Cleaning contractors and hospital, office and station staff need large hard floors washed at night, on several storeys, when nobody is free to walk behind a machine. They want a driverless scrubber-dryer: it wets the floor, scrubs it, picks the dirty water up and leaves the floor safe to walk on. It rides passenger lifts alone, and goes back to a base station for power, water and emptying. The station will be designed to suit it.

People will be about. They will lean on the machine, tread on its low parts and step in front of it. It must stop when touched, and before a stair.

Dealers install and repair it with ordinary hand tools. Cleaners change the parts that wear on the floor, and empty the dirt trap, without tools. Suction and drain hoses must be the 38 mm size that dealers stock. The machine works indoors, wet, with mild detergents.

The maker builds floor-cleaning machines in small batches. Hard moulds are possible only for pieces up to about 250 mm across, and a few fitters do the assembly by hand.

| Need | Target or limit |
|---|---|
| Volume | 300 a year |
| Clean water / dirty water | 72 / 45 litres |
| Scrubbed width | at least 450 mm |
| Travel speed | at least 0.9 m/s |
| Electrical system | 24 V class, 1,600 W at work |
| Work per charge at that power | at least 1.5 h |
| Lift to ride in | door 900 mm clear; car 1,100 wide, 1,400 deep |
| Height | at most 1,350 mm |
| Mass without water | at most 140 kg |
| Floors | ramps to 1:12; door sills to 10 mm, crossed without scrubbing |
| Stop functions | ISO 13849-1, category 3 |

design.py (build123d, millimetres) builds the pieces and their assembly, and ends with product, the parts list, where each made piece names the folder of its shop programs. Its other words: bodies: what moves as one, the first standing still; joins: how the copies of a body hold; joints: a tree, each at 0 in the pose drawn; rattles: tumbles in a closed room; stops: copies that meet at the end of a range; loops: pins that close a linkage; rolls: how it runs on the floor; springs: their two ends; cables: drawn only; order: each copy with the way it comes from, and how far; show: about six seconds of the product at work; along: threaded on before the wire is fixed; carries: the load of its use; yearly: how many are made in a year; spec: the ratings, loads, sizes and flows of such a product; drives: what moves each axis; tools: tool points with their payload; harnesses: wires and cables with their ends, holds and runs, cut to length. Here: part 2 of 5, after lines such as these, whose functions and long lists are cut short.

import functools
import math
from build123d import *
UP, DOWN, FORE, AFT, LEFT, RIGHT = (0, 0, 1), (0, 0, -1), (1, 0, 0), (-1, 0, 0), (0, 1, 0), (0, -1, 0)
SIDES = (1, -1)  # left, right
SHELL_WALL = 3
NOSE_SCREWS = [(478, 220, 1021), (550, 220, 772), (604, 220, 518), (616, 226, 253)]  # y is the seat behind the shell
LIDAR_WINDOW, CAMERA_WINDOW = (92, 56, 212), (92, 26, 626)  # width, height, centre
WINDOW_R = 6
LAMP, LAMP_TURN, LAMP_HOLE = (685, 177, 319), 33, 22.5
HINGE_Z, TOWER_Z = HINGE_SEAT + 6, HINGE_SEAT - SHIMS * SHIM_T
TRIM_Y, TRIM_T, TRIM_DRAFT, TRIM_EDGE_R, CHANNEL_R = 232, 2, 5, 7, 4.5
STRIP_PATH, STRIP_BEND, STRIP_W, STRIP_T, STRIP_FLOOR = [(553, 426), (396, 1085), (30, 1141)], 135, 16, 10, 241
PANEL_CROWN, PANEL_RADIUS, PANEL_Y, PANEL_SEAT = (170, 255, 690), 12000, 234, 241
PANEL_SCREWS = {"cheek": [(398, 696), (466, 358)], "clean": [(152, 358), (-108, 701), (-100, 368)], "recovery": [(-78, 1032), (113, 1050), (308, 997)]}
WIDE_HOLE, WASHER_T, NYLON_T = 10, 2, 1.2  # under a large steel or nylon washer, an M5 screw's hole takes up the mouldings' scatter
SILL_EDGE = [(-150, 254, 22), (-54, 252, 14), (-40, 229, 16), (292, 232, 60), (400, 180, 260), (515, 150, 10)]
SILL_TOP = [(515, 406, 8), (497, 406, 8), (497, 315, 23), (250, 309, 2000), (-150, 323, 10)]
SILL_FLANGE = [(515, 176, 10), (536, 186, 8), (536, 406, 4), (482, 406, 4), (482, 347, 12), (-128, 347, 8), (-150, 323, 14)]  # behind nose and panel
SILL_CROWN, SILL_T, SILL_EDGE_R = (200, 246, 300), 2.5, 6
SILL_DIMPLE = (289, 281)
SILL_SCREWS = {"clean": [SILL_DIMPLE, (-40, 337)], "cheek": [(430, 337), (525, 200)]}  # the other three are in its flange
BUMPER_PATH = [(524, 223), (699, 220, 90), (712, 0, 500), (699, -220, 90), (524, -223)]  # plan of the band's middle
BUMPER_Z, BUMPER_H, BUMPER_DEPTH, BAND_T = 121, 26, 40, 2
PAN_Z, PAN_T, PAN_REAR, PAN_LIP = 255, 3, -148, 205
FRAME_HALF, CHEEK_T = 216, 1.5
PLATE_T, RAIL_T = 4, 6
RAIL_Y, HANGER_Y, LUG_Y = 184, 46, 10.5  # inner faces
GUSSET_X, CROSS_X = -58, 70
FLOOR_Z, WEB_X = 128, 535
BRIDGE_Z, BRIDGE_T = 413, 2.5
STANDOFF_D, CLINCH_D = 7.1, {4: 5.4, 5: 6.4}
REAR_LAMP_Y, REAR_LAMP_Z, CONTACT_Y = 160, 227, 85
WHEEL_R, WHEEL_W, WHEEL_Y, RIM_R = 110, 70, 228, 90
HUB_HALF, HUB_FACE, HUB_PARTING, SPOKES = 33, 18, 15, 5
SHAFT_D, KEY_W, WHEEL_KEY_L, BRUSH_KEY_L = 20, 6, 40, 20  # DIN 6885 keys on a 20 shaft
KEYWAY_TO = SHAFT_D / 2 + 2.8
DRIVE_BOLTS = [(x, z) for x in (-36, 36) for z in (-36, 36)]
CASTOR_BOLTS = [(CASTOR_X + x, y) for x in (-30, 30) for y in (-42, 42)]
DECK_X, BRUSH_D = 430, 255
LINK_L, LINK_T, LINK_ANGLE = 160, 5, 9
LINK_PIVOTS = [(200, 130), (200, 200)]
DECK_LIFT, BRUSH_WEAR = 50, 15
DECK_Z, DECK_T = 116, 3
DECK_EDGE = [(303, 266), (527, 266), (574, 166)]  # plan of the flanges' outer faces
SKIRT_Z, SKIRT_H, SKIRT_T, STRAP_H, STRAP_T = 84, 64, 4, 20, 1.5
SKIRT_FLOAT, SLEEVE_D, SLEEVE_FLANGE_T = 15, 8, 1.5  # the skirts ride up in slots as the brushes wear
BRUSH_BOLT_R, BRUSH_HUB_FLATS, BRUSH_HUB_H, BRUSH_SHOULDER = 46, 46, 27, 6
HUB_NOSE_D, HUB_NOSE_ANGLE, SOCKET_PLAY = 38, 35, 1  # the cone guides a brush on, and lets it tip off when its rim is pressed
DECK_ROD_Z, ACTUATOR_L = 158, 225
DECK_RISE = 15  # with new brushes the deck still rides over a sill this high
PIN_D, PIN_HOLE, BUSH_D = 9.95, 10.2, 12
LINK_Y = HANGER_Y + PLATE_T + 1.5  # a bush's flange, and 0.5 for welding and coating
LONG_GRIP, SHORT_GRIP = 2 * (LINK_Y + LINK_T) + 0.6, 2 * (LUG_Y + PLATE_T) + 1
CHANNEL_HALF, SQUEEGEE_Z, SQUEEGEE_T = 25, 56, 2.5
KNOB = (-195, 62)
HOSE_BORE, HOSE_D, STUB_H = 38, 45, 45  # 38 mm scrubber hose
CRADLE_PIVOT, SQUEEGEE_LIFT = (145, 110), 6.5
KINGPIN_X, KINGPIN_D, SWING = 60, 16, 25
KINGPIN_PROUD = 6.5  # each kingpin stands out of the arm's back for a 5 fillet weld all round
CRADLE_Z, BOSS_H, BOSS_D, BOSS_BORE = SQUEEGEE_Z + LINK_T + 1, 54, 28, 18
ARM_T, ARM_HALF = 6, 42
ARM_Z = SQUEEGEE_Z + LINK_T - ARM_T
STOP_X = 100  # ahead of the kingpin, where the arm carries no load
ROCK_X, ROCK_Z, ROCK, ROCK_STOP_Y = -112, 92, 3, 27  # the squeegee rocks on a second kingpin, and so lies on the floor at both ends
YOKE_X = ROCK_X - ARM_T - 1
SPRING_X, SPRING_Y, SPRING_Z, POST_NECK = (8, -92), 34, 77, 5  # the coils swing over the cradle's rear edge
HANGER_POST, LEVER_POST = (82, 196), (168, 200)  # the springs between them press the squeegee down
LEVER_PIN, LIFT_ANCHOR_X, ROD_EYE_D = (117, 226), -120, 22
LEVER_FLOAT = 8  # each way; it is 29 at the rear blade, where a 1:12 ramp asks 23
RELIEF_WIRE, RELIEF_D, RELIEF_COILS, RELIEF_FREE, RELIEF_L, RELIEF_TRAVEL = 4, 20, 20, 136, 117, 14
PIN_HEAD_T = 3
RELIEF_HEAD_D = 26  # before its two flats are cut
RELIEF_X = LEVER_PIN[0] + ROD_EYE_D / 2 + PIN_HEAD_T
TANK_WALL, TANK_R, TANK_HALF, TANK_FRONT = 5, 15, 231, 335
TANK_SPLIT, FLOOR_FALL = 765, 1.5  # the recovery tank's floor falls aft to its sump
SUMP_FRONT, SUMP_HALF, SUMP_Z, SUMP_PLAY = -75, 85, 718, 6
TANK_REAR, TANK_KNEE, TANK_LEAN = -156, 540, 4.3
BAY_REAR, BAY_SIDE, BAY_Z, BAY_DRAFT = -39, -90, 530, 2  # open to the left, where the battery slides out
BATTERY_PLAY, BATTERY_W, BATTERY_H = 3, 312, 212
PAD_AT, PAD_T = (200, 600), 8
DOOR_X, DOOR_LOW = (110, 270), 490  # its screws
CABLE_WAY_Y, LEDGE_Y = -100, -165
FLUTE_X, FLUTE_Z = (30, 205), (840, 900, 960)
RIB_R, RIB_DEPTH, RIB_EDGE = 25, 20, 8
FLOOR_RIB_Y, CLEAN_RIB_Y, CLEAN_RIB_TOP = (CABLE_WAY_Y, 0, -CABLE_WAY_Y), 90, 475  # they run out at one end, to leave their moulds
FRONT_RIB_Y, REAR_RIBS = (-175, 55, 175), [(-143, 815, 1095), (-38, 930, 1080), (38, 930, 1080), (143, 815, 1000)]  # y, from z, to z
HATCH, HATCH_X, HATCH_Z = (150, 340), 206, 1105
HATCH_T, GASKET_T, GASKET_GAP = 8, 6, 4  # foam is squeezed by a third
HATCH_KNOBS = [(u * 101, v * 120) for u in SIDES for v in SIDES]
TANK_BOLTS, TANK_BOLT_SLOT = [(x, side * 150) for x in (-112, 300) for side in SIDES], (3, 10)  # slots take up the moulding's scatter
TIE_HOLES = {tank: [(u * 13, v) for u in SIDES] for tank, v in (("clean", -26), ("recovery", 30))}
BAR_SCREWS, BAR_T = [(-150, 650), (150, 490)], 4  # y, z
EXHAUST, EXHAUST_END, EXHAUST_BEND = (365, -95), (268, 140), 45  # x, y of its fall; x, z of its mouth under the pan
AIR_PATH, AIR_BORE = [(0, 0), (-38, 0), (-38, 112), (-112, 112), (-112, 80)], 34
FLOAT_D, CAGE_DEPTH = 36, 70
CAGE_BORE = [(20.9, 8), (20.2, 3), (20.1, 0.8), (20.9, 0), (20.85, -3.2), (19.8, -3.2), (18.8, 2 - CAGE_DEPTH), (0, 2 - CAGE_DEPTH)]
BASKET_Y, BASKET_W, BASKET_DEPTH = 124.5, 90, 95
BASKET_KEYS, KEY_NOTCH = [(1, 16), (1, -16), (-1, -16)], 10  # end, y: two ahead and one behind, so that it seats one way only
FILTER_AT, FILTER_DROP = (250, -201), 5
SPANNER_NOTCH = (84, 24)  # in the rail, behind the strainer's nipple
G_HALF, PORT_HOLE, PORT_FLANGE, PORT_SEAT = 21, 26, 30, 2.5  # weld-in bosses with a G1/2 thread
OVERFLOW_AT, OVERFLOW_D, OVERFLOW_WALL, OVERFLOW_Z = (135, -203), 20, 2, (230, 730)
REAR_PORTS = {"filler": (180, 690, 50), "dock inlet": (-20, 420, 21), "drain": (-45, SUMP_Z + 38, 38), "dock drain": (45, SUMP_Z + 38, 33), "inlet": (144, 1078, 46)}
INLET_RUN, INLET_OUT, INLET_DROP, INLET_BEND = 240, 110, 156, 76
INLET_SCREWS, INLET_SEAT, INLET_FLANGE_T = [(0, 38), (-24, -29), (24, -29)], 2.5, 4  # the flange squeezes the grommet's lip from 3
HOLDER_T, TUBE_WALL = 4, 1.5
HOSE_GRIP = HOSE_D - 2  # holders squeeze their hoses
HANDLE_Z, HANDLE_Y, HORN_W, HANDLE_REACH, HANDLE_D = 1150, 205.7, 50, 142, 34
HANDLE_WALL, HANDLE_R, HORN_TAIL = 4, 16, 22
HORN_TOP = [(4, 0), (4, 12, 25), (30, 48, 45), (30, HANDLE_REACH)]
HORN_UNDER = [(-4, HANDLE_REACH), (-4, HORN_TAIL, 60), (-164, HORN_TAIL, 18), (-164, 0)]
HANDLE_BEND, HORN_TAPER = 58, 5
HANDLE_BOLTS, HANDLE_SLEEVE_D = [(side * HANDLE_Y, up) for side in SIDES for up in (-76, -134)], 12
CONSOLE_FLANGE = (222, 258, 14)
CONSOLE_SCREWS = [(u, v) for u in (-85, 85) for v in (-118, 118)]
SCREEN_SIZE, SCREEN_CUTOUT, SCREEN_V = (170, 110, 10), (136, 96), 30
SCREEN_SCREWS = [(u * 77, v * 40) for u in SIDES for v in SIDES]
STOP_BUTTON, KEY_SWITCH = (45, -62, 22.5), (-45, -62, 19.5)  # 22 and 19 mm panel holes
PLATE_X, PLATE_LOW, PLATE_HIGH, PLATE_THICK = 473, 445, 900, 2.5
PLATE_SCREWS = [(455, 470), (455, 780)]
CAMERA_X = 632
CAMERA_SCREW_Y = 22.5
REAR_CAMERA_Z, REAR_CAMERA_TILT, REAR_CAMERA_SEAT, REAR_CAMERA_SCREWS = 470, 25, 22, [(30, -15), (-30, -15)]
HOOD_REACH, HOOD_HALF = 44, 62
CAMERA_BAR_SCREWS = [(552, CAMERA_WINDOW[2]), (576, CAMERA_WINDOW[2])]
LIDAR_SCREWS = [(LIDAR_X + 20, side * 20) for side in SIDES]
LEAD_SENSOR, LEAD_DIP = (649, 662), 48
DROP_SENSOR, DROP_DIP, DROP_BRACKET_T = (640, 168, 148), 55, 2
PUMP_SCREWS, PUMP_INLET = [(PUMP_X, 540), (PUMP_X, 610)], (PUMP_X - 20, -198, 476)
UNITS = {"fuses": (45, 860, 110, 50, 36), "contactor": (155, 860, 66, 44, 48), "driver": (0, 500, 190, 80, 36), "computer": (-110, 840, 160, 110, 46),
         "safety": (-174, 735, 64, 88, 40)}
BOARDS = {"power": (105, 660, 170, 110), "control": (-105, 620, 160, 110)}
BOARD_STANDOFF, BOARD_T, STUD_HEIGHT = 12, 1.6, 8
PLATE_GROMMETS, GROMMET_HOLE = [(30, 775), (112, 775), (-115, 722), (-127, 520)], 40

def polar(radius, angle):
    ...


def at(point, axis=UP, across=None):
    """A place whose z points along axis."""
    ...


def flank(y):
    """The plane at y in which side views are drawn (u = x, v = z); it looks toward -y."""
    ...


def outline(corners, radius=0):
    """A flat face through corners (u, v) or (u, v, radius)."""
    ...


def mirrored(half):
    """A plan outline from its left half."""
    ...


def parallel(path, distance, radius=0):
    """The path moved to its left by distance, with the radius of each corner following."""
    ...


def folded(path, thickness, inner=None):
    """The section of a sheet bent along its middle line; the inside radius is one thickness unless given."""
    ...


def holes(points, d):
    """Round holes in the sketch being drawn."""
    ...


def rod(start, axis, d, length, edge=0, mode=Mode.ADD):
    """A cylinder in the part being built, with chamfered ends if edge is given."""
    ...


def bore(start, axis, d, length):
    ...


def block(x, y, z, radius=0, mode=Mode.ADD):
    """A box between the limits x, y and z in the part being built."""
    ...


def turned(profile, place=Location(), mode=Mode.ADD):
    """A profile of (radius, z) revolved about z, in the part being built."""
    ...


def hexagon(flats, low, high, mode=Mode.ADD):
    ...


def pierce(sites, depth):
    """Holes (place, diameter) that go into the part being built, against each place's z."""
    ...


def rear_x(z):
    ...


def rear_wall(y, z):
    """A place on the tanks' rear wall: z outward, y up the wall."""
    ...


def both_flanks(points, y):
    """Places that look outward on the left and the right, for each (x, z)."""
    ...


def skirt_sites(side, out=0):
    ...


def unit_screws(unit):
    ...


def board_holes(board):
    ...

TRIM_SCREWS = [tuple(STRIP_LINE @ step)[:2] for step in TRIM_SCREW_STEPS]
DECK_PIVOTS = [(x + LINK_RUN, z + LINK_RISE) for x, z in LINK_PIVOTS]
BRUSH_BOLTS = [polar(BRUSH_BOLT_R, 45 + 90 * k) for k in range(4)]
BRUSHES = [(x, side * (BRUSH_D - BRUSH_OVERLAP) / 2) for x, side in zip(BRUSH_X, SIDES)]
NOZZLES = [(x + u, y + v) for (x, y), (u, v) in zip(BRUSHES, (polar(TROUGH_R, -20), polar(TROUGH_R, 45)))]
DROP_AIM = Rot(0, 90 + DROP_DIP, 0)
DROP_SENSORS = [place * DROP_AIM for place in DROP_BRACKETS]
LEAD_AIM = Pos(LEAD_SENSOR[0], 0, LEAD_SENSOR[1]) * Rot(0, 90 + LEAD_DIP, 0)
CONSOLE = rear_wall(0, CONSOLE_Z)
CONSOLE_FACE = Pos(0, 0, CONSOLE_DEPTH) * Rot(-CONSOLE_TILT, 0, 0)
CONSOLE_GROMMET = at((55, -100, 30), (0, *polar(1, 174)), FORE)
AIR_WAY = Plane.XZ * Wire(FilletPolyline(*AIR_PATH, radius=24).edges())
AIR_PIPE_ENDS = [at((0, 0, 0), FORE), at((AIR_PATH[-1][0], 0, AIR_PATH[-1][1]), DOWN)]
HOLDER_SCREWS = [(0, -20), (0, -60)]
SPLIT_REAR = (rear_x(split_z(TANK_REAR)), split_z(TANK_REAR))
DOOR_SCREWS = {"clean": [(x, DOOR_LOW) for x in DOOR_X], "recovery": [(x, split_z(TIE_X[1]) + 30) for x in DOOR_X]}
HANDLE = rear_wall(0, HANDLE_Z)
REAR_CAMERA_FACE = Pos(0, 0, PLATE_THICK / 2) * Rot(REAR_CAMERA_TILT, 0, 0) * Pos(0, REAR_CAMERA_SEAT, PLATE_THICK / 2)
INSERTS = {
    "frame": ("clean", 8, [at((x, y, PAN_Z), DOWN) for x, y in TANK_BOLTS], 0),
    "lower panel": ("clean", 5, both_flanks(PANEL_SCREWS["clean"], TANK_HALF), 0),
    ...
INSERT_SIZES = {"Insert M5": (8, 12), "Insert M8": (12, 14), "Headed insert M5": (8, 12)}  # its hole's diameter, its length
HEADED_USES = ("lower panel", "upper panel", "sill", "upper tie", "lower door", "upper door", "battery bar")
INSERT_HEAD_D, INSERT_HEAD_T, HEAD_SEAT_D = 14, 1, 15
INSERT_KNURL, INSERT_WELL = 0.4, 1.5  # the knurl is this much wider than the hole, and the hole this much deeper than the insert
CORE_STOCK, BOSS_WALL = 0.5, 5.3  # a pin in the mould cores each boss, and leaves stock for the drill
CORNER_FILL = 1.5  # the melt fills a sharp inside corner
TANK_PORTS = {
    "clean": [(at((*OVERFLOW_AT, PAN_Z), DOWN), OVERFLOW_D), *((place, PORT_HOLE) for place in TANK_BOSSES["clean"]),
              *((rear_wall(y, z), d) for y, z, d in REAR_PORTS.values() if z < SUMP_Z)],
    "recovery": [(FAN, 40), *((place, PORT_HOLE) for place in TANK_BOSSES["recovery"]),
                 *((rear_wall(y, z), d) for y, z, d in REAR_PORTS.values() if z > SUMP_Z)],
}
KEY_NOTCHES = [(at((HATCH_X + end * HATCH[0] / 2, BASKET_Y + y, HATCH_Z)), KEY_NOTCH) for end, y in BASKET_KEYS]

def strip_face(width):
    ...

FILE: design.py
@functools.cache
def sill_form(inset):
    """The right sill as it is formed: crowned like the side panel and flush with the nose, on a flange that lies against the tank."""
    with BuildPart(mode=Mode.PRIVATE) as form:
        with BuildSketch(flank(-TANK_HALF + 4)):
            add(outline(SILL_EDGE + SILL_TOP))
            offset(amount=0.35 - inset)
        extrude(amount=24, taper=TRIM_DRAFT)
        x, y, z = SILL_CROWN
        with Locations((x, PANEL_RADIUS - y, z)):
            Sphere(PANEL_RADIUS - inset, mode=Mode.INTERSECT)
        fillet(form.faces().filter_by(GeomType.SPHERE).edges(), SILL_EDGE_R - inset)
        seat = TANK_HALF + SILL_T - inset
        block((-220, 610), (10 - TANK_HALF, -seat), (80, 480))
        turned([(0, 0), (8.5 + 0.6 * inset, 0), (15.5 + 0.6 * inset, 15), (0, 15)], at((SILL_DIMPLE[0], -seat, SILL_DIMPLE[1]), RIGHT), Mode.SUBTRACT)
        fillet(form.faces().filter_by(GeomType.SPHERE)[0].inner_wires()[0].edges(), SILL_T + 1 - inset)
    return form.part


def sill_holes(side):
    return [(at((x, side * (TANK_HALF + SILL_T), z), (0, side, 0)), d) for holder, d in (("clean", WIDE_HOLE), ("cheek", 6)) for x, z in SILL_SCREWS[holder]]


@functools.cache
def make_right_sill():
    with BuildPart() as sill:
        add(sill_form(0))
        with BuildSketch(flank(1 - TANK_HALF)):
            add(outline(SILL_EDGE + SILL_FLANGE))
        extrude(amount=30, mode=Mode.INTERSECT)
        add(sill_form(SILL_T), mode=Mode.SUBTRACT)
        pierce(sill_holes(-1), SILL_T + 1)
    return sill.part


def make_left_sill():
    return mirror(make_right_sill(), Plane.XZ)


def make_light_strip():
    with BuildPart() as strip:
        with BuildSketch(Plane.XZ):
            add(strip_face(STRIP_W + 0.6))  # squeezed into its channel
        extrude(amount=STRIP_T / 2, both=True)
        fillet(strip.faces().filter_by(Axis.Y).edges(), 1.5)
    return strip.part


def make_safety_edge():
    """A hollow rubber switch profile with a ridge, round the foot of the nose; it gives 28 before a wall meets nose or lamps. Drawn solid"""
    with BuildPart() as edge:
        face = outline(parallel(BUMPER_PATH, BAND_T / 2))
        path = Wire(face.edges().sort_by(Axis.X)[1:]).moved(Pos(0, 0, BUMPER_Z))
        start = path @ 0
        out = (path % 0).cross(Vector(UP))
        out *= math.copysign(1, out.Y * start.Y)
        with BuildSketch(Plane(start, x_dir=out, z_dir=out.cross(Vector(UP)))):
            add(outline([(0, 0), (BUMPER_DEPTH, 0, 8), (BUMPER_DEPTH, 19, 8), (16, 19), (16, BUMPER_H, 3), (0, BUMPER_H)]))
        sweep(path=path)
    return edge.part


# ---------------------------------------------------------------- Tanks
def sharp_edges(part):
    normals = {}
    for face in part.faces():
        for edge in face.edges():
            normals.setdefault(edge, []).append(face.normal_at(edge @ 0.5))
    return [edge for edge, pair in normals.items() if pair[0].dot(pair[-1]) < 0.95]


def round_off(part, inset):
    """Rounds the hollow corners of a tank, then all its outer edges."""
    fillet([e for e in part.edges() if e.is_interior], TANK_R + inset)
    fillet(sharp_edges(part), TANK_R - inset)


def flute(start, end, out, inset, depth=6, radius=40):
    """A round-ended groove that stiffens a flat wall."""
    run, r = Vector(end) - Vector(start), radius + inset
    with BuildSketch(Plane.XZ, mode=Mode.PRIVATE) as section:
        SlotCenterToCenter(run.length, 2 * r, rotation=90)
        split(bisect_by=Plane.YZ)
    place = at(Vector(start) + run / 2 + Vector(out) * (radius - depth), run, out)
    add(place * Solid.revolve(section.sketch.face(), 360, Axis.Z), mode=Mode.SUBTRACT)


def rib(form, start, end, out, inset):
    """A deep flute with a rounded rim."""
    flute(start, end, out, inset, RIB_DEPTH, RIB_R)
    fillet(sharp_edges(form), RIB_EDGE - inset)


def inset_outline(corners, inset):
    """A closed outline, given anticlockwise, moved inward."""
    return outline([(u, v, r if len(c) > 2 else 0) for c, (u, v, r) in zip(corners, parallel(corners[-1:] + corners + corners[:1], inset)[1:-1])])


@functools.cache
def clean_tank_form(inset):
    """Holds 72 litres under its brim switch, and carries the battery in a drafted bay."""
    with BuildPart(mode=Mode.PRIVATE) as form:
        with BuildSketch(Plane.XZ):
            add(inset_outline([(TANK_REAR, PAN_Z), (TANK_FRONT, PAN_Z), (TANK_FRONT, TANK_SPLIT), SPLIT_REAR, (TANK_REAR, TANK_KNEE, 600)], inset))
        extrude(amount=TANK_HALF - inset, both=True)
        with BuildSketch(Plane.XY.offset(BAY_Z - inset)):
            add(outline([(BAY_REAR - inset, BAY_SIDE - inset), (400, BAY_SIDE - inset), (400, 300), (BAY_REAR - inset, 300)]))
        extrude(amount=260, taper=-BAY_DRAFT, mode=Mode.SUBTRACT)
        # A notch for the recovery tank's sump, which runs on as a ledge for the console's cables, and the flutes and ribs
        block((-200, 400), (LEDGE_Y - inset, SUMP_HALF + SUMP_PLAY + inset), (SUMP_Z - SUMP_PLAY - inset, 900), mode=Mode.SUBTRACT)
        round_off(form, inset)
        for side in SIDES:
            for x, out in ((TANK_FRONT, FORE), (TANK_REAR, AFT)):
                rib(form, (x, side * CLEAN_RIB_Y, PAN_Z - 10), (x, side * CLEAN_RIB_Y, CLEAN_RIB_TOP), out, inset)
            # Ribs over each flank's full height keep the water from bowing it into the side panel
            for x in FLUTE_X:
                rib(form, (x, side * TANK_HALF, PAN_Z - 10), (x, side * TANK_HALF, TANK_SPLIT + 20), (0, side, 0), inset)
        for x in FLUTE_X:
            flute((x, -150, PAN_Z), (x, 150, PAN_Z), DOWN, inset)
    return form.part


@functools.cache
def recovery_tank_form(inset):
    """Holds 45 litres under its full switch; its rear tower carries lid, console and handle."""
    with BuildPart(mode=Mode.PRIVATE) as form:
        with BuildSketch(Plane.XZ):
            add(inset_outline([SPLIT_REAR, (TANK_FRONT, TANK_SPLIT), (TANK_FRONT, HATCH_Z), (85, HATCH_Z), (50, TOWER_Z), (-48, TOWER_Z, 150), (rear_x(1152), 1152)], inset))
        extrude(amount=TANK_HALF - inset, both=True)
        # Both drains leave the sump, below the floor
        with BuildSketch(Plane.XZ):
            add(inset_outline([(rear_x(SUMP_Z), SUMP_Z), (SUMP_FRONT, SUMP_Z), (SUMP_FRONT, 800), (rear_x(800), 800)], inset))
        extrude(amount=SUMP_HALF - inset, both=True)
        round_off(form, inset)
        # Ribs hold floor and end walls against the 12 kPa of a blocked hose; those of the floor run with its fall
        fall = Vector(SPLIT_REAR[0] - TANK_FRONT, 0, SPLIT_REAR[1] - TANK_SPLIT).normalized()
        for y in FLOOR_RIB_Y:
            rib(form, *(Vector(TANK_FRONT, y, TANK_SPLIT) + fall * run for run in (-10, 360)), Vector(RIGHT).cross(fall), inset)
        for y in FRONT_RIB_Y:
            rib(form, (TANK_FRONT, y, 815), (TANK_FRONT, y, 1025), FORE, inset)
        for y, low, high in REAR_RIBS:
            rib(form, rear_wall(y, low).position, rear_wall(y, high).position, Plane(CONSOLE).z_dir, inset)
        # Each shoulder runs out square to meet the handle's horn
        with BuildPart(mode=Mode.PRIVATE) as pads:
            high, low = HORN_TOP[0][0], HORN_UNDER[-1][0]
            with BuildSketch(Plane.XY.offset(-inset)):
                with Locations(*[(side * HANDLE_Y, (high + low) / 2) for side in SIDES]):
                    RectangleRounded(HORN_W - 2 * inset, high - low - 2 * inset, HANDLE_R - inset)
            extrude(amount=-40)
            if inset:
                chamfer(pads.faces().sort_by(Axis.Z)[-1].edges(), CORNER_FILL)
        add(HANDLE * pads.part)
        for side in SIDES:
            for z in FLUTE_Z:
                flute((-55, side * TANK_HALF, z), (TANK_FRONT + 10, side * TANK_HALF, z), (0, side, 0), inset)
    return form.part


def insert_piece(use):
    return "Headed insert M5" if use in HEADED_USES else f"Insert M{INSERTS[use][1]}"


def insert_holes(tank):
    """Place, diameter and full depth of the blind hole for each of a tank's inserts."""
    return [(place, d, length - proud + INSERT_WELL) for use, (owner, _, places, proud) in INSERTS.items() if owner == tank
            for d, length in [INSERT_SIZES[insert_piece(use)]] for place in places]


def drilled_profile(d, depth):
    return [(0, 1), (d / 2, 1), (d / 2, -depth), (0, -depth - 0.3 * d)]


def core_profile(d, depth):
    """The round-ended pin that forms a boss's pilot hole."""
    r, low = d / 2 - CORE_STOCK, 3 * CORE_STOCK - depth - 0.3 * d
    return [(0, 1), (r, 1), (r, low, r - CORE_STOCK), (0, low)]


def boss_profile(d, depth):
    """The wall where it has closed over a core pin, with a blend at its root."""
    r, low, end = core_profile(d, depth)[2]
    r, low = r + BOSS_WALL, low - BOSS_WALL
    return [(0, 1 - TANK_WALL), (r + 1.8, 1 - TANK_WALL), (r, -TANK_WALL - 1.3), (r, low, end + TANK_WALL), (0, low)]


def at_inserts(tank, profile):
    return [place * Solid.revolve(Plane.XZ * outline(profile(d, depth)), 360, Axis.Z) for place, d, depth in insert_holes(tank)]


# A collar on the core pin leaves the seat for an insert's head, and the wall that follows it widens the boss's root
HEAD_SEAT = [(0, 1), (HEAD_SEAT_D / 2, 1), (HEAD_SEAT_D / 2, -INSERT_HEAD_T), (0, -INSERT_HEAD_T)]
HEAD_ROOT = [(0, 1 - TANK_WALL), (HEAD_SEAT_D / 2 + TANK_WALL, 1 - TANK_WALL), *((r, -TANK_WALL - INSERT_HEAD_T - CORNER_FILL) for r in (HEAD_SEAT_D / 2, 0))]


def at_heads(tank, profile):
    solid = Solid.revolve(Plane.XZ * outline(profile), 360, Axis.Z)
    return [place * solid for owner, _, places, _ in map(INSERTS.get, HEADED_USES) if owner == tank for place in places]


def tank_moulding(tank):
    """A tank's outside and its room as moulded: the wall runs unbroken round each pilot hole."""
    form = clean_tank_form if tank == "clean" else recovery_tank_form
    outside = form(0) - at_inserts(tank, core_profile) - at_heads(tank, HEAD_SEAT)
    return outside, form(TANK_WALL) - at_inserts(tank, boss_profile) - at_heads(tank, HEAD_ROOT)


def make_clean_tank():
    outside, room = tank_moulding("clean")
    with BuildPart() as tank:
        add(outside)
        add(room, mode=Mode.SUBTRACT)
        add(at_inserts("clean", drilled_profile), mode=Mode.SUBTRACT)
        pierce(TANK_PORTS["clean"], 10)
    return tank.part


def make_recovery_tank():
    outside, room = tank_moulding("recovery")
    with BuildPart() as tank:
        add(outside)
        add(room, mode=Mode.SUBTRACT)
        add(at_inserts("recovery", drilled_profile), mode=Mode.SUBTRACT)
        pierce(TANK_PORTS["recovery"] + KEY_NOTCHES, 10)
        with BuildSketch(Plane((HATCH_X, 0, HATCH_Z))):
            RectangleRounded(*HATCH, 15)
        extrude(amount=-8, mode=Mode.SUBTRACT)
    return tank.part


def make_overflow_pipe():  # vents the clean tank, and spills ahead of the right wheel if the dock overfills it
    with BuildPart() as pipe:
        with BuildSketch(Plane.XY.offset(OVERFLOW_Z[0])):
            Circle(OVERFLOW_D / 2)
            Circle(OVERFLOW_D / 2 - OVERFLOW_WALL, mode=Mode.SUBTRACT)
        extrude(amount=OVERFLOW_Z[1] - OVERFLOW_Z[0])
    return pipe.part


def make_hatch_cover():
    with BuildPart() as cover:
        with BuildSketch():
            RectangleRounded(HATCH[0] + 80, HATCH[1] + 42, 40)
            holes(HATCH_KNOBS, 9)
        extrude(amount=HATCH_T)
    return cover.part


def make_hatch_gasket():
    with BuildPart() as gasket:
        with BuildSketch():
            RectangleRounded(HATCH[0] + 36, HATCH[1] + 36, 33)
            RectangleRounded(HATCH[0] + 18, HATCH[1] + 18, 24, mode=Mode.SUBTRACT)
        extrude(amount=GASKET_T)
    return gasket.part


def make_fan_gasket():  # lies close to the fan's screws, where the wall cannot dish away from it
    with BuildPart() as gasket:
        turned([(52, 0), (66, 0), (66, GASKET_T), (52, GASKET_T)])
    return gasket.part


def basket_form(inset):
    with BuildPart(mode=Mode.PRIVATE) as form:
        with BuildSketch():
            RectangleRounded(HATCH[0] - 1 - 2 * inset, BASKET_W - 2 * inset, 18 - inset)
        extrude(amount=inset - BASKET_DEPTH, taper=6)
    return form.part


def basket_keys():
    """Ribs under the lugs, which drop into notches in the hatch's edge."""
    with BuildPart(mode=Mode.PRIVATE) as keys:
        with BuildSketch():
            with Locations(*[(end * (HATCH[0] / 2 + 0.75), y) for end, y in BASKET_KEYS]):
                Rectangle(6, 3)
        extrude(amount=-12, taper=1)
    return keys.part


def make_debris_basket():  # hangs in the hatch ahead of the inlet pipe's mouth
    with BuildPart() as basket:
        half = HATCH[0] / 2
        add(basket_form(0))
        add(basket_form(2), mode=Mode.SUBTRACT)
        for side in SIDES:
            block((side * (half - 2.5), side * (half + 7)), (-28, 28), (0, 2.5))
        add(basket_keys())
        with BuildSketch(Plane.XY.offset(-BASKET_DEPTH)):
            with GridLocations(9, 0, 12, 1):
                Rectangle(4, BASKET_W - 32)
        extrude(amount=2, mode=Mode.SUBTRACT)
        with BuildSketch(Plane((22 - half, REAR_PORTS["inlet"][0] - BASKET_Y, 0), x_dir=LEFT, z_dir=FORE)):
            add(outline([(-22, 3), (-20, -66, 19), (20, -66, 19), (22, 3)]))
        extrude(amount=-30, mode=Mode.SUBTRACT)
    return basket.part


def air_pipe_form():
    """The swan neck as it leaves its mould, with a barb at each shut end."""
    with BuildPart(mode=Mode.PRIVATE) as form:
        add(Solid.sweep(Face(Wire.make_circle(20, Plane.YZ)), AIR_WAY))
        rod((-TANK_WALL, 0, 0), AFT, 45, 3)
        for end in AIR_PIPE_ENDS:
            turned([(0, 0), (20.8, 0), (20.8, 0.8), (19.6, 3), (0, 3)], end)
    return form.part


def make_air_pipe():  # from above the water to the fan
    with BuildPart() as pipe:
        add(air_pipe_form())
        add(Solid.sweep(Face(Wire.make_circle(AIR_BORE / 2, Plane.YZ)), AIR_WAY), mode=Mode.SUBTRACT)
        pierce([(end * Pos(0, 0, 3), AIR_BORE) for end in AIR_PIPE_ENDS], 3)
    return pipe.part


def cage_windows():
    with BuildPart(mode=Mode.PRIVATE) as windows:
        with BuildSketch(Plane.XY.offset(-6)):
            with PolarLocations(24.3, 6):
                Rectangle(13.6, 14)
        extrude(amount=-CAGE_DEPTH, taper=-1)
        # A slit lets the collar spring open
        with BuildSketch(Plane((24.3, 0, CAGE_BORE[0][1]))):
            Rectangle(12, 3)
        extrude(amount=-15, taper=-1)
    return windows.part


def make_float_cage():  # its sloped bead snaps on and off the air pipe's barb by hand; above the full switch the ball rises and shuts the pipe
    with BuildPart() as cage:
        turned([*CAGE_BORE, (0, -CAGE_DEPTH), (21.6, -CAGE_DEPTH), (23, CAGE_BORE[0][1])])
        add(cage_windows(), mode=Mode.SUBTRACT)
    return cage.part


def make_inlet_pipe():
    with BuildPart() as pipe:
        with BuildLine() as path:
            FilletPolyline((0, 0, -INLET_RUN), (0, 0, INLET_OUT), (0, -INLET_DROP, INLET_OUT), radius=INLET_BEND)
        with BuildSketch(Plane.XY.offset(-INLET_RUN)):
            Circle(HOSE_BORE / 2)
            Circle(HOSE_BORE / 2 - TUBE_WALL, mode=Mode.SUBTRACT)
        sweep(path=path.wire())
    return pipe.part


def make_inlet_flange():
    with BuildPart() as flange:
        with BuildSketch():
            add(outline([(-31, -37, 8), (31, -37, 8), (31, 14, 20), (0, 54, 10), (-31, 14, 20)]))
            holes([(0, 0)], HOSE_BORE + 0.3)
            holes(INLET_SCREWS, 5.5)
        extrude(amount=INLET_FLANGE_T)
    return flange.part


def make_tank_tie():
    with BuildPart() as tie:
        with BuildSketch():
            with Locations((0, 3)):
                RectangleRounded(50, 80, 6)
            holes(TIE_HOLES["clean"], 6)
            holes(TIE_HOLES["recovery"], WIDE_HOLE)
        extrude(amount=STRAP_T)
    return tie.part


def make_battery_bar():  # lies aslant across the bay's open front, and stays on while the battery slides past it
    with BuildPart() as bar:
        with BuildSketch(Plane.YZ.offset(TANK_FRONT)):
            SlotCenterPoint((Vector(BAR_SCREWS[0]) + Vector(BAR_SCREWS[1])) / 2, BAR_SCREWS[0], 36)
            holes(BAR_SCREWS, WIDE_HOLE)
        extrude(amount=BAR_T)
    return bar.part


def make_battery_door():  # behind the left panel; it hooks round the battery's corner, and props and ties the recovery tank
    with BuildPart() as door:
        (rear, top), (front, _) = DOOR_SCREWS["recovery"]
        x, y = TANK_FRONT + 1 + PLATE_THICK / 2, TANK_HALF + PLATE_THICK / 2
        with BuildSketch(Plane.XY.offset(DOOR_LOW - 14)):
            add(folded([(rear - 24, y), (x, y), (x, y - 36)], PLATE_THICK))
        extrude(amount=top - DOOR_LOW + 28)
        with BuildSketch(Plane.XZ):
            low, high = BAY_Z + 20, BAY_Z + BATTERY_H - 20
            add(outline([(rear - 24, DOOR_LOW - 14, 8), (front + 16, DOOR_LOW - 14, 8), (x - 20, low, 8), (x + 5, low), (x + 5, high), (x - 20, high, 8),
                         (front + 16, top + 14, 8), (rear - 24, top + 14, 8)]))
            holes(sum(DOOR_SCREWS.values(), []), WIDE_HOLE)
        extrude(amount=-300, mode=Mode.INTERSECT)
    return door.part


def make_battery_pad():  # takes up the moulded bay's scatter
    with BuildPart() as pad:
        with BuildSketch():
            RectangleRounded(220, 40, 6)
        extrude(amount=PAD_T)
    return pad.part


def make_hose_holder():
    with BuildPart() as holder:
        with BuildSketch(Plane.YZ):
            add(folded([(-70, HOLDER_T / 2), (0, HOLDER_T / 2), (0, INLET_OUT + 34)], HOLDER_T))
        extrude(amount=40, both=True)
        with BuildSketch(Plane.XZ):
            add(outline([(-22, -1), (22, -1), (22, 40, 20), (32, INLET_OUT - 20, 20), (32, INLET_OUT + 32, 30), (-32, INLET_OUT + 32, 30), (-32, INLET_OUT - 20, 20), (-22, 40, 20)]))
            holes([(0, INLET_OUT)], HOSE_GRIP)
            with Locations((0, INLET_OUT + 30)):
                Rectangle(HOSE_D - 7, 50, mode=Mode.SUBTRACT)
        extrude(amount=80, both=True, mode=Mode.INTERSECT)
        pierce([(Pos(*p, HOLDER_T), 5.5) for p in HOLDER_SCREWS], HOLDER_T)
    return holder.part


@functools.cache
def handle_form(inset):
    """The handle's outside (inset 0) or its room (inset = wall); its horns stand on z = 0, and y points up."""
    outer, inner = HANDLE_Y + HORN_W / 2, HANDLE_Y - HORN_W / 2
    bow = lambda root, corner, out, radius: [(root, 0), (corner, out, radius), (-corner, out, radius), (-root, 0)]
    with BuildPart(mode=Mode.PRIVATE) as form:
        with BuildSketch(Plane.XZ):
            add(outline(parallel(bow(outer, outer - HORN_TAPER, HANDLE_REACH, HANDLE_BEND), inset)
                        + parallel(bow(inner, outer - HORN_TAPER - HANDLE_D, HANDLE_REACH - HANDLE_D, HANDLE_BEND - HANDLE_D)[::-1], inset)))
        extrude(amount=200, both=True)
        with BuildSketch(Plane.YZ):
            add(outline(parallel(HORN_TOP, inset) + parallel(HORN_UNDER, inset)))
        extrude(amount=300, both=True, mode=Mode.INTERSECT)
        fillet([e for e in sharp_edges(form) if e.center().Z > 1], HANDLE_R - inset)
        if inset:
            split(bisect_by=Plane.XY.offset(inset))
            chamfer(form.edges().group_by(Axis.Z)[0], CORNER_FILL)
    return form.part


def make_handle():
    with BuildPart() as handle:
        add(handle_form(0))
        add(handle_form(HANDLE_WALL), mode=Mode.SUBTRACT)
        pierce([(Pos(*p, HORN_TAIL), HANDLE_SLEEVE_D) for p in HANDLE_BOLTS], HORN_TAIL)
    return handle.part


@functools.cache
def console_form(inset):
    with BuildPart(mode=Mode.PRIVATE) as form:
        with BuildSketch():
            RectangleRounded(210 - 2 * inset, 206 - 2 * inset, 24 - inset)
        extrude(amount=110, taper=6)
        split(bisect_by=Plane(CONSOLE_FACE).offset(-inset), keep=Keep.BOTTOM)
        fillet(form.faces().sort_by(Axis.Z)[-1].edges(), 9 - inset)
        block((-150, 150), (-165, 165), (-10, SHELL_WALL - inset))
        fillet(form.faces().filter_by(Axis.Z).sort_by(Axis.Z)[-1].inner_wires()[0].edges(), 2 + inset)
    return form.part


def make_console():
    with BuildPart() as console:
        add(console_form(0))
        with BuildSketch(Plane.XY.offset(-1)):
            RectangleRounded(*CONSOLE_FLANGE)
            holes(CONSOLE_SCREWS, 6)
        extrude(amount=120, mode=Mode.INTERSECT)
        add(console_form(SHELL_WALL), mode=Mode.SUBTRACT)
        with BuildSketch(Plane(CONSOLE_FACE * Pos(0, SCREEN_V))):
            RectangleRounded(*SCREEN_CUTOUT, WINDOW_R)
        extrude(amount=-4, mode=Mode.SUBTRACT)
        pierce([(CONSOLE_FACE * Pos(u, v), d) for u, v, d in (STOP_BUTTON, KEY_SWITCH)] + [(CONSOLE_GROMMET, 28)], 5)
        pierce([(CONSOLE_FACE * Pos(u, SCREEN_V + v), 4.5) for u, v in SCREEN_SCREWS], 5)
    return console.part


# ---------------------------------------------------------------- Welded frame
def make_pan():
    with BuildPart() as pan:
        x, z = PAN_REAR + PAN_T / 2, PAN_Z - PAN_T / 2
        with BuildSketch(Plane.XZ):
            add(folded([(x, PAN_LIP), (x, z), (TANK_FRONT, z)], PAN_T))
        extrude(amount=FRAME_HALF, both=True)
        # Its lip ends at the rails
        for side in SIDES:
            block((PAN_REAR, PAN_REAR + 3 * PAN_T), (side * (RAIL_Y + RAIL_T + 4), side * FRAME_HALF), (PAN_LIP, PAN_Z), mode=Mode.SUBTRACT)
        # A fork at its front edge grips the exhaust hose
        with BuildSketch(Plane((*EXHAUST, PAN_Z))):
            add(outline(mirrored([(TANK_FRONT - EXHAUST[0], 30), (16, 30, 4)])))
            holes([(0, 0)], HOSE_GRIP)
            with Locations((15, 0)):
                Rectangle(30, HOSE_BORE, mode=Mode.SUBTRACT)
        extrude(amount=-PAN_T)
        with BuildSketch(Plane.XY.offset(PAN_Z)):
            for x, length in ((6, 100), (160, 140)):
                with Locations(*[(x, side * 112) for side in SIDES]):
                    RectangleRounded(length, 90, 30)
            with Locations(*TANK_BOLTS):
                SlotCenterToCenter(*TANK_BOLT_SLOT)
            for (x, y), d in ((FILTER_AT, PORT_FLANGE), (OVERFLOW_AT, OVERFLOW_D)):
                SlotCenterPoint((x, math.copysign(FRAME_HALF, y)), (x, y), d + 5)
        extrude(amount=-PAN_T, mode=Mode.SUBTRACT)
        lip = lambda y: at((PAN_REAR, y, REAR_LAMP_Z), AFT)
        pierce([(lip(side * REAR_LAMP_Y), LAMP_HOLE) for side in SIDES] + [(lip(CONTACT_Y), 22)] + [(lip(CONTACT_Y + side * 40), 5.5) for side in SIDES], PAN_T)
    return pan.part


def make_rail():
    with BuildPart() as rail:
        top = PAN_Z - PAN_T
        with BuildSketch(Plane.XZ):
            add(outline([(PAN_REAR + 7, top), (PAN_REAR + PAN_T, top - 4), (PAN_REAR + PAN_T, PAN_LIP), (-80, 150, 60), (-58, 52, 20), (58, 52, 20), (110, 172, 40),
                         (WEB_X, 172), (WEB_X, top)]))
            with Locations((FILTER_AT[0], top)):
                RectangleRounded(SPANNER_NOTCH[0], 2 * SPANNER_NOTCH[1], 10, mode=Mode.SUBTRACT)
            holes([(0, WHEEL_R)], 50.2)
            with Locations((0, WHEEL_R - 40)):
                Rectangle(30, 80, mode=Mode.SUBTRACT)  # the gearmotor's shaft comes up through this slot
            holes([(x, WHEEL_R + z) for x, z in DRIVE_BOLTS], 9)
            with Locations((470, 214)):
                SlotOverall(90, 40, mode=Mode.SUBTRACT)
        extrude(amount=RAIL_T / 2, both=True)
    return rail.part


def make_gusset():
    with BuildPart() as gusset:
        with BuildSketch(Plane.YZ):
            add(outline([(0, -8), (0, -84), (-8, -84), (-70, -8), (-70, 0), (-8, 0)]))
        extrude(amount=PLATE_T / 2, both=True)
    return gusset.part


def make_cross_member():  # ties the rails together at the axle; the squeegee's actuator and the cables pass its notch
    with BuildPart() as member:
        top = PAN_Z - PAN_T
        half = [(HANGER_Y, 182, 20), (HANGER_Y, top), (RAIL_Y, top), (RAIL_Y, 156), (105, 156, 20), (70, 136, 20)]
        with BuildSketch(Plane.YZ.offset(CROSS_X)):
            add(outline([*half, *((-y, *rest) for y, *rest in half[::-1])]))
            holes([(side * 120, 206) for side in SIDES], 44)
        extrude(amount=PLATE_T / 2, both=True)
    return member.part


def make_hanger():
    with BuildPart() as hanger:
        back, top = CROSS_X + PLATE_T / 2, PAN_Z - PAN_T
        with BuildSketch(Plane.XZ):
            add(outline([(back, top), (back, 165), (130, 92, 14), (218, 112, 14), (218, top)]))
            holes([CRADLE_PIVOT, *LINK_PIVOTS], PIN_HOLE)
            holes([(130, 212)], 52)  # lets the lever's pin through
            holes([HANGER_POST], 5)
        extrude(amount=PLATE_T / 2, both=True)
    return hanger.part


def lug(height, slot=0):
    """An ear for an actuator's pin, which is at its origin. A slot lets the deck float once it meets the floor."""
    with BuildPart() as ear:
        with BuildSketch(Plane.XZ):
            add(outline([(-12, -height), (12, -height), (12, 12, 11), (-12, 12, 11)]))
            if slot:
                SlotCenterPoint((0, -slot / 2), (0, 0), PIN_HOLE, mode=Mode.SUBTRACT)
            else:
                holes([(0, 0)], PIN_HOLE)
        extrude(amount=PLATE_T / 2, both=True)
    return ear.part


def make_anchor_lug():
    return lug(BRIDGE_Z - DECK_ROD_Z - ACTUATOR_L)


def make_deck_lug():
    return lug(DECK_ROD_Z - DECK_Z, BRUSH_WEAR + DECK_RISE)

def make_lever():  # its slot lets the squeegee float on the floor and give under a foot, and its noses take the springs
    with BuildPart() as lever:
        (x, z), (nose_x, nose_z), foot, seat = LEVER_PIN, LEVER_POST, CRADLE_Z + LINK_T, RELIEF_X + RELIEF_L
        rear, front = x - 2 * LEVER_FLOAT, x + RELIEF_TRAVEL + 1
        with BuildSketch(Plane.XZ):
            add(outline([(rear - 12, foot), (x + 8, foot), (x + 8, nose_z - 30, 20), (nose_x + 9, nose_z - 8, 8), (nose_x + 9, z - 11, 6), (seat, z - 11), (seat, z + 11),
                         (rear - 12, z + 11, 10)]))
            SlotCenterPoint(((rear + front) / 2, z), (front, z), PIN_HOLE, mode=Mode.SUBTRACT)
            holes([LEVER_POST], 5)
        extrude(amount=PLATE_T / 2, both=True)
    return lever.part


def make_spring_seat():  # welded across the levers' noses
    with BuildPart() as seat:
        with BuildSketch():
            RectangleRounded(2 * (LUG_Y + PLATE_T) + 11, 22, 2)
            holes([(0, 0)], PIN_HOLE)
        extrude(amount=PLATE_T)
    return seat.part


def make_nose_floor():  # carries the castor
    with BuildPart() as floor:
        x, z = WEB_X + PLATE_T / 2, FLOOR_Z + PLATE_T / 2
        with BuildSketch(Plane.XZ):
            add(folded([(x, PAN_Z), (x, z), (730, z)], PLATE_T))
        extrude(amount=FRAME_HALF, both=True)
        with BuildSketch():
            add(outline(parallel(BUMPER_PATH, -BAND_T / 2)))
            holes(CASTOR_BOLTS, 9)
            holes(LIDAR_SCREWS, 4.5)
            with Locations(*[tuple((sensor * Pos(0, 0, 22)).position)[:2] for sensor in DROP_SENSORS]):
                SlotOverall(40, 30, rotation=90, mode=Mode.SUBTRACT)  # the drop sensors go in and look out here
        extrude(amount=PAN_Z, mode=Mode.INTERSECT)
        with BuildSketch(Plane.YZ.offset(WEB_X)):
            with Locations(*[(k * 125, 198) for k in (-1, 0, 1)]):
                Circle(25)
        extrude(amount=PLATE_T, mode=Mode.SUBTRACT)
    return floor.part


def make_drop_bracket():
    with BuildPart() as bracket:
        lean, foot = math.tan(math.radians(DROP_DIP)), FLOOR_Z + PLATE_T + DROP_BRACKET_T / 2 - DROP_SENSOR[2]
        middle = -DROP_BRACKET_T / 2 / math.cos(math.radians(DROP_DIP))
        with BuildSketch(Plane.XZ):
            add(folded([(middle + foot * lean - 14, foot), (middle + foot * lean, foot), (middle + 11 * lean, 11)], DROP_BRACKET_T))
        extrude(amount=17, both=True)
        pierce([(DROP_AIM, LAMP_HOLE)], DROP_BRACKET_T + 1)
    return bracket.part


def make_floor_rib():
    with BuildPart() as rib:
        x, z = WEB_X + PLATE_T, FLOOR_Z + PLATE_T
        with BuildSketch(Plane.XZ):
            add(outline([(x + 8, z), (665, z), (665, z + 8), (x + 10, PAN_Z - 5), (x, PAN_Z - 5), (x, z + 8)]))
            holes([(x + 38, z + 38)], 40)
        extrude(amount=PLATE_T / 2, both=True)
    return rib.part


def make_bumper_band():
    with BuildPart() as band:
        with BuildSketch(Plane.XY.offset(BUMPER_Z)):
            add(folded(BUMPER_PATH, BAND_T))
        extrude(amount=BUMPER_H)
    return band.part


def make_cheek():
    """Carries trim, panel, sill and nose; a hand reaches the battery's plugs through its rear window."""
    with BuildPart() as cheek:
        with BuildSketch(Plane.XZ):
            add(outline([(300, PAN_Z - 1), (300, 244), (550, 139, 20), (627, 225, 30), (630, 400, 100), (617, 524, 50), (561, 778, 50),
                         (518, 945, 200), (485, 1031, 8), (470, 1031, 6), (462, 1018, 6), (340, 1051, 8), (340, PAN_Z - 1)], 2))
            for window in ([(352, 716), (436, 716), (420, 900), (388, 1010), (352, 1020)], [(476, 810), (530, 810), (480, 985), (434, 1005)],
                           [(492, 665), (566, 665), (550, 735), (505, 735)], [(490, 495), (592, 495), (578, 598), (490, 598)], [(535, 285), (606, 285), (600, 450), (535, 450)]):
                add(outline(window, 10), mode=Mode.SUBTRACT)
            holes([(x, z) for x, _, z in NOSE_SCREWS] + TRIM_SCREWS[:3] + PANEL_SCREWS["cheek"] + SILL_SCREWS["cheek"], STANDOFF_D)
            holes(PLATE_SCREWS + CAMERA_BAR_SCREWS + PUMP_SCREWS, 5.5)
        extrude(amount=CHEEK_T / 2, both=True)
    return cheek.part


def make_bridge():  # the deck hangs from it
    with BuildPart() as bridge:
        z = BRIDGE_Z + BRIDGE_T / 2
        with BuildSketch(Plane.XZ):
            add(folded([(DECK_X - 20, z + 28), (DECK_X - 20, z), (DECK_X + 20, z), (DECK_X + 20, z + 28)], BRIDGE_T))
        extrude(amount=FRAME_HALF, both=True)
    return bridge.part


def make_electrics_plate():
    with BuildPart() as plate:
        x, y = PLATE_X - PLATE_THICK / 2, FRAME_HALF - PLATE_THICK / 2
        with BuildSketch(Plane.XY.offset(PLATE_LOW)):
            add(folded(mirrored([(x - 28, y), (x, y)]), PLATE_THICK))
        extrude(amount=PLATE_HIGH - PLATE_LOW)
        pierce([(place, CLINCH_D[5]) for place in both_flanks(PLATE_SCREWS, FRAME_HALF)], PLATE_THICK)
        with BuildSketch(Plane.YZ.offset(PLATE_X)):
            with Locations(*[point for unit in UNITS for point in unit_screws(unit)]):
                Circle(CLINCH_D[4] / 2)
            with Locations(*[(BOARDS[board][0] + u, BOARDS[board][1] + v) for board in BOARDS for u, v in board_holes(board)]):
                Circle(2.1)
            with Locations(*PLATE_GROMMETS):
                Circle(GROMMET_HOLE / 2)
        extrude(amount=-PLATE_THICK, mode=Mode.SUBTRACT)
    return plate.part


def make_camera_bar():
    with BuildPart() as bar:
        y, z = FRAME_HALF - PLATE_THICK / 2, CAMERA_WINDOW[2]
        with BuildSketch(Plane.XY.offset(z)):
            add(folded(mirrored([(540, y), (596, y), (CAMERA_X - PLATE_THICK / 2, 130)]), PLATE_THICK))
        extrude(amount=15, both=True)
        # An ear aims the leading drop sensor out over the camera
        x, tip = CAMERA_X - PLATE_THICK / 2, (LEAD_AIM * Pos(-17, 0, -PLATE_THICK / 2)).position
        with BuildSketch(Plane.XZ):
            add(folded([(x, z), (x, tip.Z - (tip.X - x) / math.tan(math.radians(LEAD_DIP))), (tip.X, tip.Z)], PLATE_THICK))
        extrude(amount=17, both=True)
        pierce([(LEAD_AIM, LAMP_HOLE)], PLATE_THICK + 1)
        pierce([(place, CLINCH_D[5]) for place in both_flanks(CAMERA_BAR_SCREWS, FRAME_HALF)], PLATE_THICK)
        pierce([(at((CAMERA_X, side * CAMERA_SCREW_Y, z), FORE), 3.4) for side in SIDES], PLATE_THICK)
    return bar.part


def make_rear_camera_bracket():  # aims the camera at the dock and the floor behind, and hoods it
    with BuildPart() as bracket:
        hood = [(REAR_CAMERA_FACE * Pos(0, 17, out)).position for out in (-PLATE_THICK / 2, HOOD_REACH)]
        with BuildSketch(Plane.YZ):
            add(folded([(-25, PLATE_THICK / 2), (0, PLATE_THICK / 2), *((p.Y, p.Z) for p in hood)], PLATE_THICK))
        extrude(amount=HOOD_HALF, both=True)
        pierce([(Pos(*p, PLATE_THICK), 6) for p in REAR_CAMERA_SCREWS] + [(REAR_CAMERA_FACE * Pos(side * CAMERA_SCREW_Y, 0), 3.4) for side in SIDES], PLATE_THICK)
    return bracket.part


def bare_board(board):
    with BuildPart() as pcb:
        with BuildSketch():
            RectangleRounded(*BOARDS[board][2:], 3)
            holes(board_holes(board), 3.2)
        extrude(amount=BOARD_T)
    return pcb.part


def make_power_board():
    return bare_board("power")


def make_control_board():
    return bare_board("control")


# ---------------------------------------------------------------- Wheels
def hub_casting(stock=0):
    """Rim, five spokes and boss, drafted from the parting; stock is left on the faces that are turned."""
    with BuildPart(mode=Mode.PRIVATE) as hub:
        half, rim = HUB_HALF + stock, RIM_R + stock
        turned([(0, -half), (18, -half), (22, HUB_PARTING, 5), (RIM_R - 6, HUB_PARTING, 4), (RIM_R - 4, -half), (rim, -half), (rim + stock / 2, HUB_PARTING), (rim, half),
                (RIM_R - 6, half), (RIM_R - 9, 24, 3), (24, 24, 3), (20 + stock * 4 / (24 - HUB_FACE), HUB_FACE + stock, stock), (0, HUB_FACE + stock)])
        with BuildSketch(Plane.XY.offset(HUB_PARTING)):
            with PolarLocations(0, SPOKES, start_angle=180 / SPOKES):
                add(outline([(26, 0, 7), (*polar(76, -24), 7), (79, 0, 50), (*polar(76, 24), 7)]))
        extrude(amount=10, taper=-12, mode=Mode.SUBTRACT)
    return hub.part


def keyed_bore(low, high):
    turned([(0, low), (10.5, low), (SHAFT_D / 2, low + 0.5), (SHAFT_D / 2, high - 0.5), (10.5, high), (0, high)], mode=Mode.SUBTRACT)
    block((0, KEYWAY_TO), (-KEY_W / 2, KEY_W / 2), (low, high), mode=Mode.SUBTRACT)


def make_wheel_hub():
    with BuildPart() as hub:
        add(hub_casting())
        keyed_bore(-HUB_HALF, HUB_FACE)
    return hub.part


def make_tyre():
    with BuildPart() as tyre:
        half = WHEEL_W / 2
        turned([(RIM_R, -half), (WHEEL_R, -half, 12), (WHEEL_R, half, 12), (RIM_R, half)])
    return tyre.part


# ---------------------------------------------------------------- Brush deck
def make_deck():
    with BuildPart() as deck:
        a, b, c = (p[:2] for p in parallel(DECK_EDGE, -2 * DECK_T))
        with BuildSketch(Plane.XY.offset(DECK_Z)):
            add(outline([(a[0], 228, 10), (262, 176, 60), (262, 76, 60), (a[0] - 6, 30, 30), (a[0] - 6, -80), *mirrored([a, b, c, (568, 108, 20), (514, 40, 30)])[::-1]]))
            holes(BRUSHES, 60.2)
            holes([(x + u, y + v) for x, y in BRUSHES for u, v in BRUSH_BOLTS], 9)
            holes(NOZZLES, 12.5)
        extrude(amount=-DECK_T)
        # Two flanges a side carry the skirt
        for side in SIDES:
            corners = [Vector(x, side * y, DECK_Z - DECK_T / 2) for x, y in (a, b, c)]
            for far in (corners[0], corners[2]):
                along = (far - corners[1]).normalized()
                out = along.cross(Vector(UP))
                out *= math.copysign(1, out.Y * side)
                with BuildSketch(Plane(corners[1] + along * 3, x_dir=out, z_dir=out.cross(Vector(UP)))):
                    add(folded([(-2, 0), (1.5 * DECK_T, 0), (1.5 * DECK_T, -42)], DECK_T))
                extrude(amount=(far - corners[1]).length - 3, dir=along)
            for site in map(Plane, skirt_sites(side, 1)):
                with BuildSketch(Plane(site.origin, x_dir=UP, z_dir=site.z_dir)):
                    SlotCenterPoint((SKIRT_FLOAT / 2, 0), (0.25, 0), SLEEVE_D + 0.5)
                extrude(amount=-DECK_T - 2, mode=Mode.SUBTRACT)
    return deck.part


def make_deck_tower():
    with BuildPart() as tower:
        x, z = DECK_PIVOTS[1]
        with BuildSketch(Plane.XZ):
            add(outline([(x - 30, DECK_Z), (x + 90, DECK_Z), (x + 90, DECK_Z + 10), (x + 22, DECK_Z + 36, 20), (x + 15, z + 15, 13), (x - 15, z + 15, 13)]))
            holes(DECK_PIVOTS, PIN_HOLE)
        extrude(amount=PLATE_T / 2, both=True)
    return tower.part


def make_deck_link():
    with BuildPart() as link:
        with BuildSketch(Plane.XZ):
            SlotCenterPoint((LINK_L / 2, 0), (0, 0), 26)
            holes([(0, 0), (LINK_L, 0)], BUSH_D)
        extrude(amount=LINK_T / 2, both=True)
    return link.part


def skirt_layer(out, thickness, height, hole):
    """A strip round the deck's left flanges; turned over, it fits the right."""
    with BuildPart() as layer:
        with BuildSketch(Plane.XY.offset(SKIRT_Z)):
            add(folded([p[:2] for p in parallel(DECK_EDGE, out + thickness / 2)], thickness, 6 + out))
        extrude(amount=height / 2, both=True)
        pierce([(place, hole) for place in skirt_sites(1, out + thickness)], thickness)
    return layer.part


def make_skirt():  # the rubber grips its sleeves
    return skirt_layer(0, SKIRT_T, SKIRT_H, SLEEVE_D - 0.3)


def make_skirt_strap():
    return skirt_layer(SKIRT_T, STRAP_T, STRAP_H, 5.5)


def make_brush_hub():  # the brush's magnet holds it on the hexagon
    with BuildPart() as hub:
        hexagon(BRUSH_HUB_FLATS, 0, BRUSH_HUB_H)
        flare = BRUSH_HUB_H * math.tan(math.radians(HUB_NOSE_ANGLE))
        turned([(0, 0), (HUB_NOSE_D / 2 + flare, 0), (HUB_NOSE_D / 2, BRUSH_HUB_H), (0, BRUSH_HUB_H)], mode=Mode.INTERSECT)
        keyed_bore(0, BRUSH_HUB_H)
    return hub.part


def pin_profile(grip, head=15):
    """Head, shank, and the groove for a DIN 6799 clip of size 8."""
    r = PIN_D / 2
    return [(0, -PIN_HEAD_T), (head / 2, -PIN_HEAD_T), (head / 2, 0), (r, 0), (r, grip), (4, grip), (4, grip + 1.05), (r, grip + 1.05), (r, grip + 3.5), (r - 1, grip + 4.5), (0, grip + 4.5)]


def make_pivot_pin():
    with BuildPart() as pin:
        turned(pin_profile(LONG_GRIP))
    return pin.part


def make_clevis_pin():
    with BuildPart() as pin:
        turned(pin_profile(SHORT_GRIP))
    return pin.part


# ---------------------------------------------------------------- Squeegee
def make_relief_plunger():
    with BuildPart() as plunger:
        # A long screw in its end draws the spring in; the head's flats lie between the levers, and keep it from turning
        r, head, tip = PIN_D / 2, RELIEF_HEAD_D / 2, RELIEF_L + PLATE_T
        turned([(0, -PIN_HEAD_T), (head, -PIN_HEAD_T), (head, 0), (r, 0), (r, tip - 1), (r - 1, tip), (0, tip)])
        block((-RELIEF_D / 2, RELIEF_D / 2), (-head - 1, head + 1), (-PIN_HEAD_T - 1, tip + 1), mode=Mode.INTERSECT)
        bore((0, 0, tip), DOWN, 5, 27)
    return plunger.part


def make_relief_spring():
    return washer(RELIEF_D - 2 * RELIEF_WIRE, RELIEF_D, RELIEF_L)


def make_cradle():
    with BuildPart() as cradle:
        y, z = LINK_Y + LINK_T / 2, CRADLE_Z + LINK_T / 2
        x, top = CRADLE_PIVOT[0], CRADLE_PIVOT[1] + 16
        with BuildSketch(Plane.YZ):
            add(folded([(-y, top), (-y, z), (y, z), (y, top)], LINK_T))
        extrude(amount=x + 18)
        with BuildSketch(Plane.XZ):
            add(outline([(0, 0), (x + 18, 0), (x + 18, top, 15), (x - 10, top, 15), (x - 60, z + 28), (0, z + 28)]))
            holes([CRADLE_PIVOT], BUSH_D)
        extrude(amount=60, both=True, mode=Mode.INTERSECT)
        with BuildSketch():
            add(outline(mirrored([(0, ARM_HALF, 6), (KINGPIN_X - 25, ARM_HALF, 3), (KINGPIN_X - 25, 70), (200, 70)])))
            holes([(KINGPIN_X, 0)], BOSS_D + 0.2)
            holes([(STOP_X, 0)], 6)
            holes([(SPRING_X[0], side * SPRING_Y) for side in SIDES], 5)
        extrude(amount=top, mode=Mode.INTERSECT)
    return cradle.part


def make_swivel_boss():
    with BuildPart() as boss:
        turned([(BOSS_BORE / 2, 0), (BOSS_D / 2, 0), (BOSS_D / 2, BOSS_H - 0.5), (BOSS_D / 2 - 0.5, BOSS_H), (BOSS_BORE / 2, BOSS_H)])
    return boss.part


KINGPIN_GRIP = ARM_T + BOSS_H + 2.3
KINGPIN_PROFILE = [(0, -KINGPIN_PROUD), (7.97, -KINGPIN_PROUD), (7.97, KINGPIN_GRIP), (6, KINGPIN_GRIP), (6, KINGPIN_GRIP + 1.35), (7.97, KINGPIN_GRIP + 1.35),
                   (7.97, KINGPIN_GRIP + 4), (7, KINGPIN_GRIP + 5), (0, KINGPIN_GRIP + 5)]  # groove for a DIN 6799 clip of size 12


def make_kingpin():
    with BuildPart() as pin:
        turned(KINGPIN_PROFILE)
    return pin.part


def rocker_angle(face_x, far_x, thickness, radius):
    """A plate at the squeegee's level with an ear bent up; face_x is the ear's outer face."""
    x, z, top = face_x + math.copysign(thickness / 2, far_x - face_x), SQUEEGEE_Z + LINK_T - thickness / 2, ROCK_Z + 22
    with BuildPart(mode=Mode.PRIVATE) as angle:
        with BuildSketch(Plane.XZ):
            add(folded([(x, top), (x, z), (far_x, z)], thickness, radius))
        extrude(amount=100, both=True)
        with BuildSketch(Plane.YZ):
            for side in SIDES:
                add(outline([(side * 22, top), (side * 100, top), (side * 100, top - 40)]))
        extrude(amount=-200, mode=Mode.SUBTRACT)
    return angle.part


def make_swing_arm():
    with BuildPart() as arm:
        add(rocker_angle(ROCK_X - ARM_T, STOP_X + 13, ARM_T, 1.5 * ARM_T))
        with BuildSketch(Plane.XY.offset(ARM_Z)):
            add(outline(mirrored([(STOP_X + 13, 30, 16), (KINGPIN_X + 10, ARM_HALF, 30), (ROCK_X - 10, ARM_HALF)])))
            holes([(KINGPIN_X, 0)], KINGPIN_D + 0.2)
            holes([(SPRING_X[1], side * SPRING_Y) for side in SIDES], 5)
            SlotArc(CenterArc((KINGPIN_X, 0), STOP_X - KINGPIN_X, 0.4 - SWING, 2 * SWING - 0.8, mode=Mode.PRIVATE), 10.6, mode=Mode.SUBTRACT)
        extrude(amount=80, mode=Mode.INTERSECT)
        bore((ROCK_X, 0, ROCK_Z), AFT, KINGPIN_D + 0.2, ARM_T)
        bore((ROCK_X, ROCK_STOP_Y, ROCK_Z), AFT, round(10.1 + 2 * ROCK_STOP_Y * math.radians(ROCK), 1), ARM_T)  # round the stop screw's head
    return arm.part


def make_yoke():
    with BuildPart() as yoke:
        x, y = KNOB
        add(rocker_angle(YOKE_X, x - 12, LINK_T, LINK_T))
        with BuildSketch(Plane.XY.offset(SQUEEGEE_Z)):
            add(outline(mirrored([(YOKE_X + 5, ARM_HALF), (x + 55, ARM_HALF, 30), (x + 16, y + 18, 8), (x - 12, y + 18, 4)])))
            # Open notches let the squeegee break away
            for side in SIDES:
                SlotCenterPoint((x - 12, side * y), (x, side * y), 9, mode=Mode.SUBTRACT)
        extrude(amount=80, mode=Mode.INTERSECT)
        bore((YOKE_X, 0, ROCK_Z), AFT, BOSS_D + 0.2, LINK_T)
        bore((YOKE_X, ROCK_STOP_Y, ROCK_Z), AFT, 6, LINK_T)
    return yoke.part
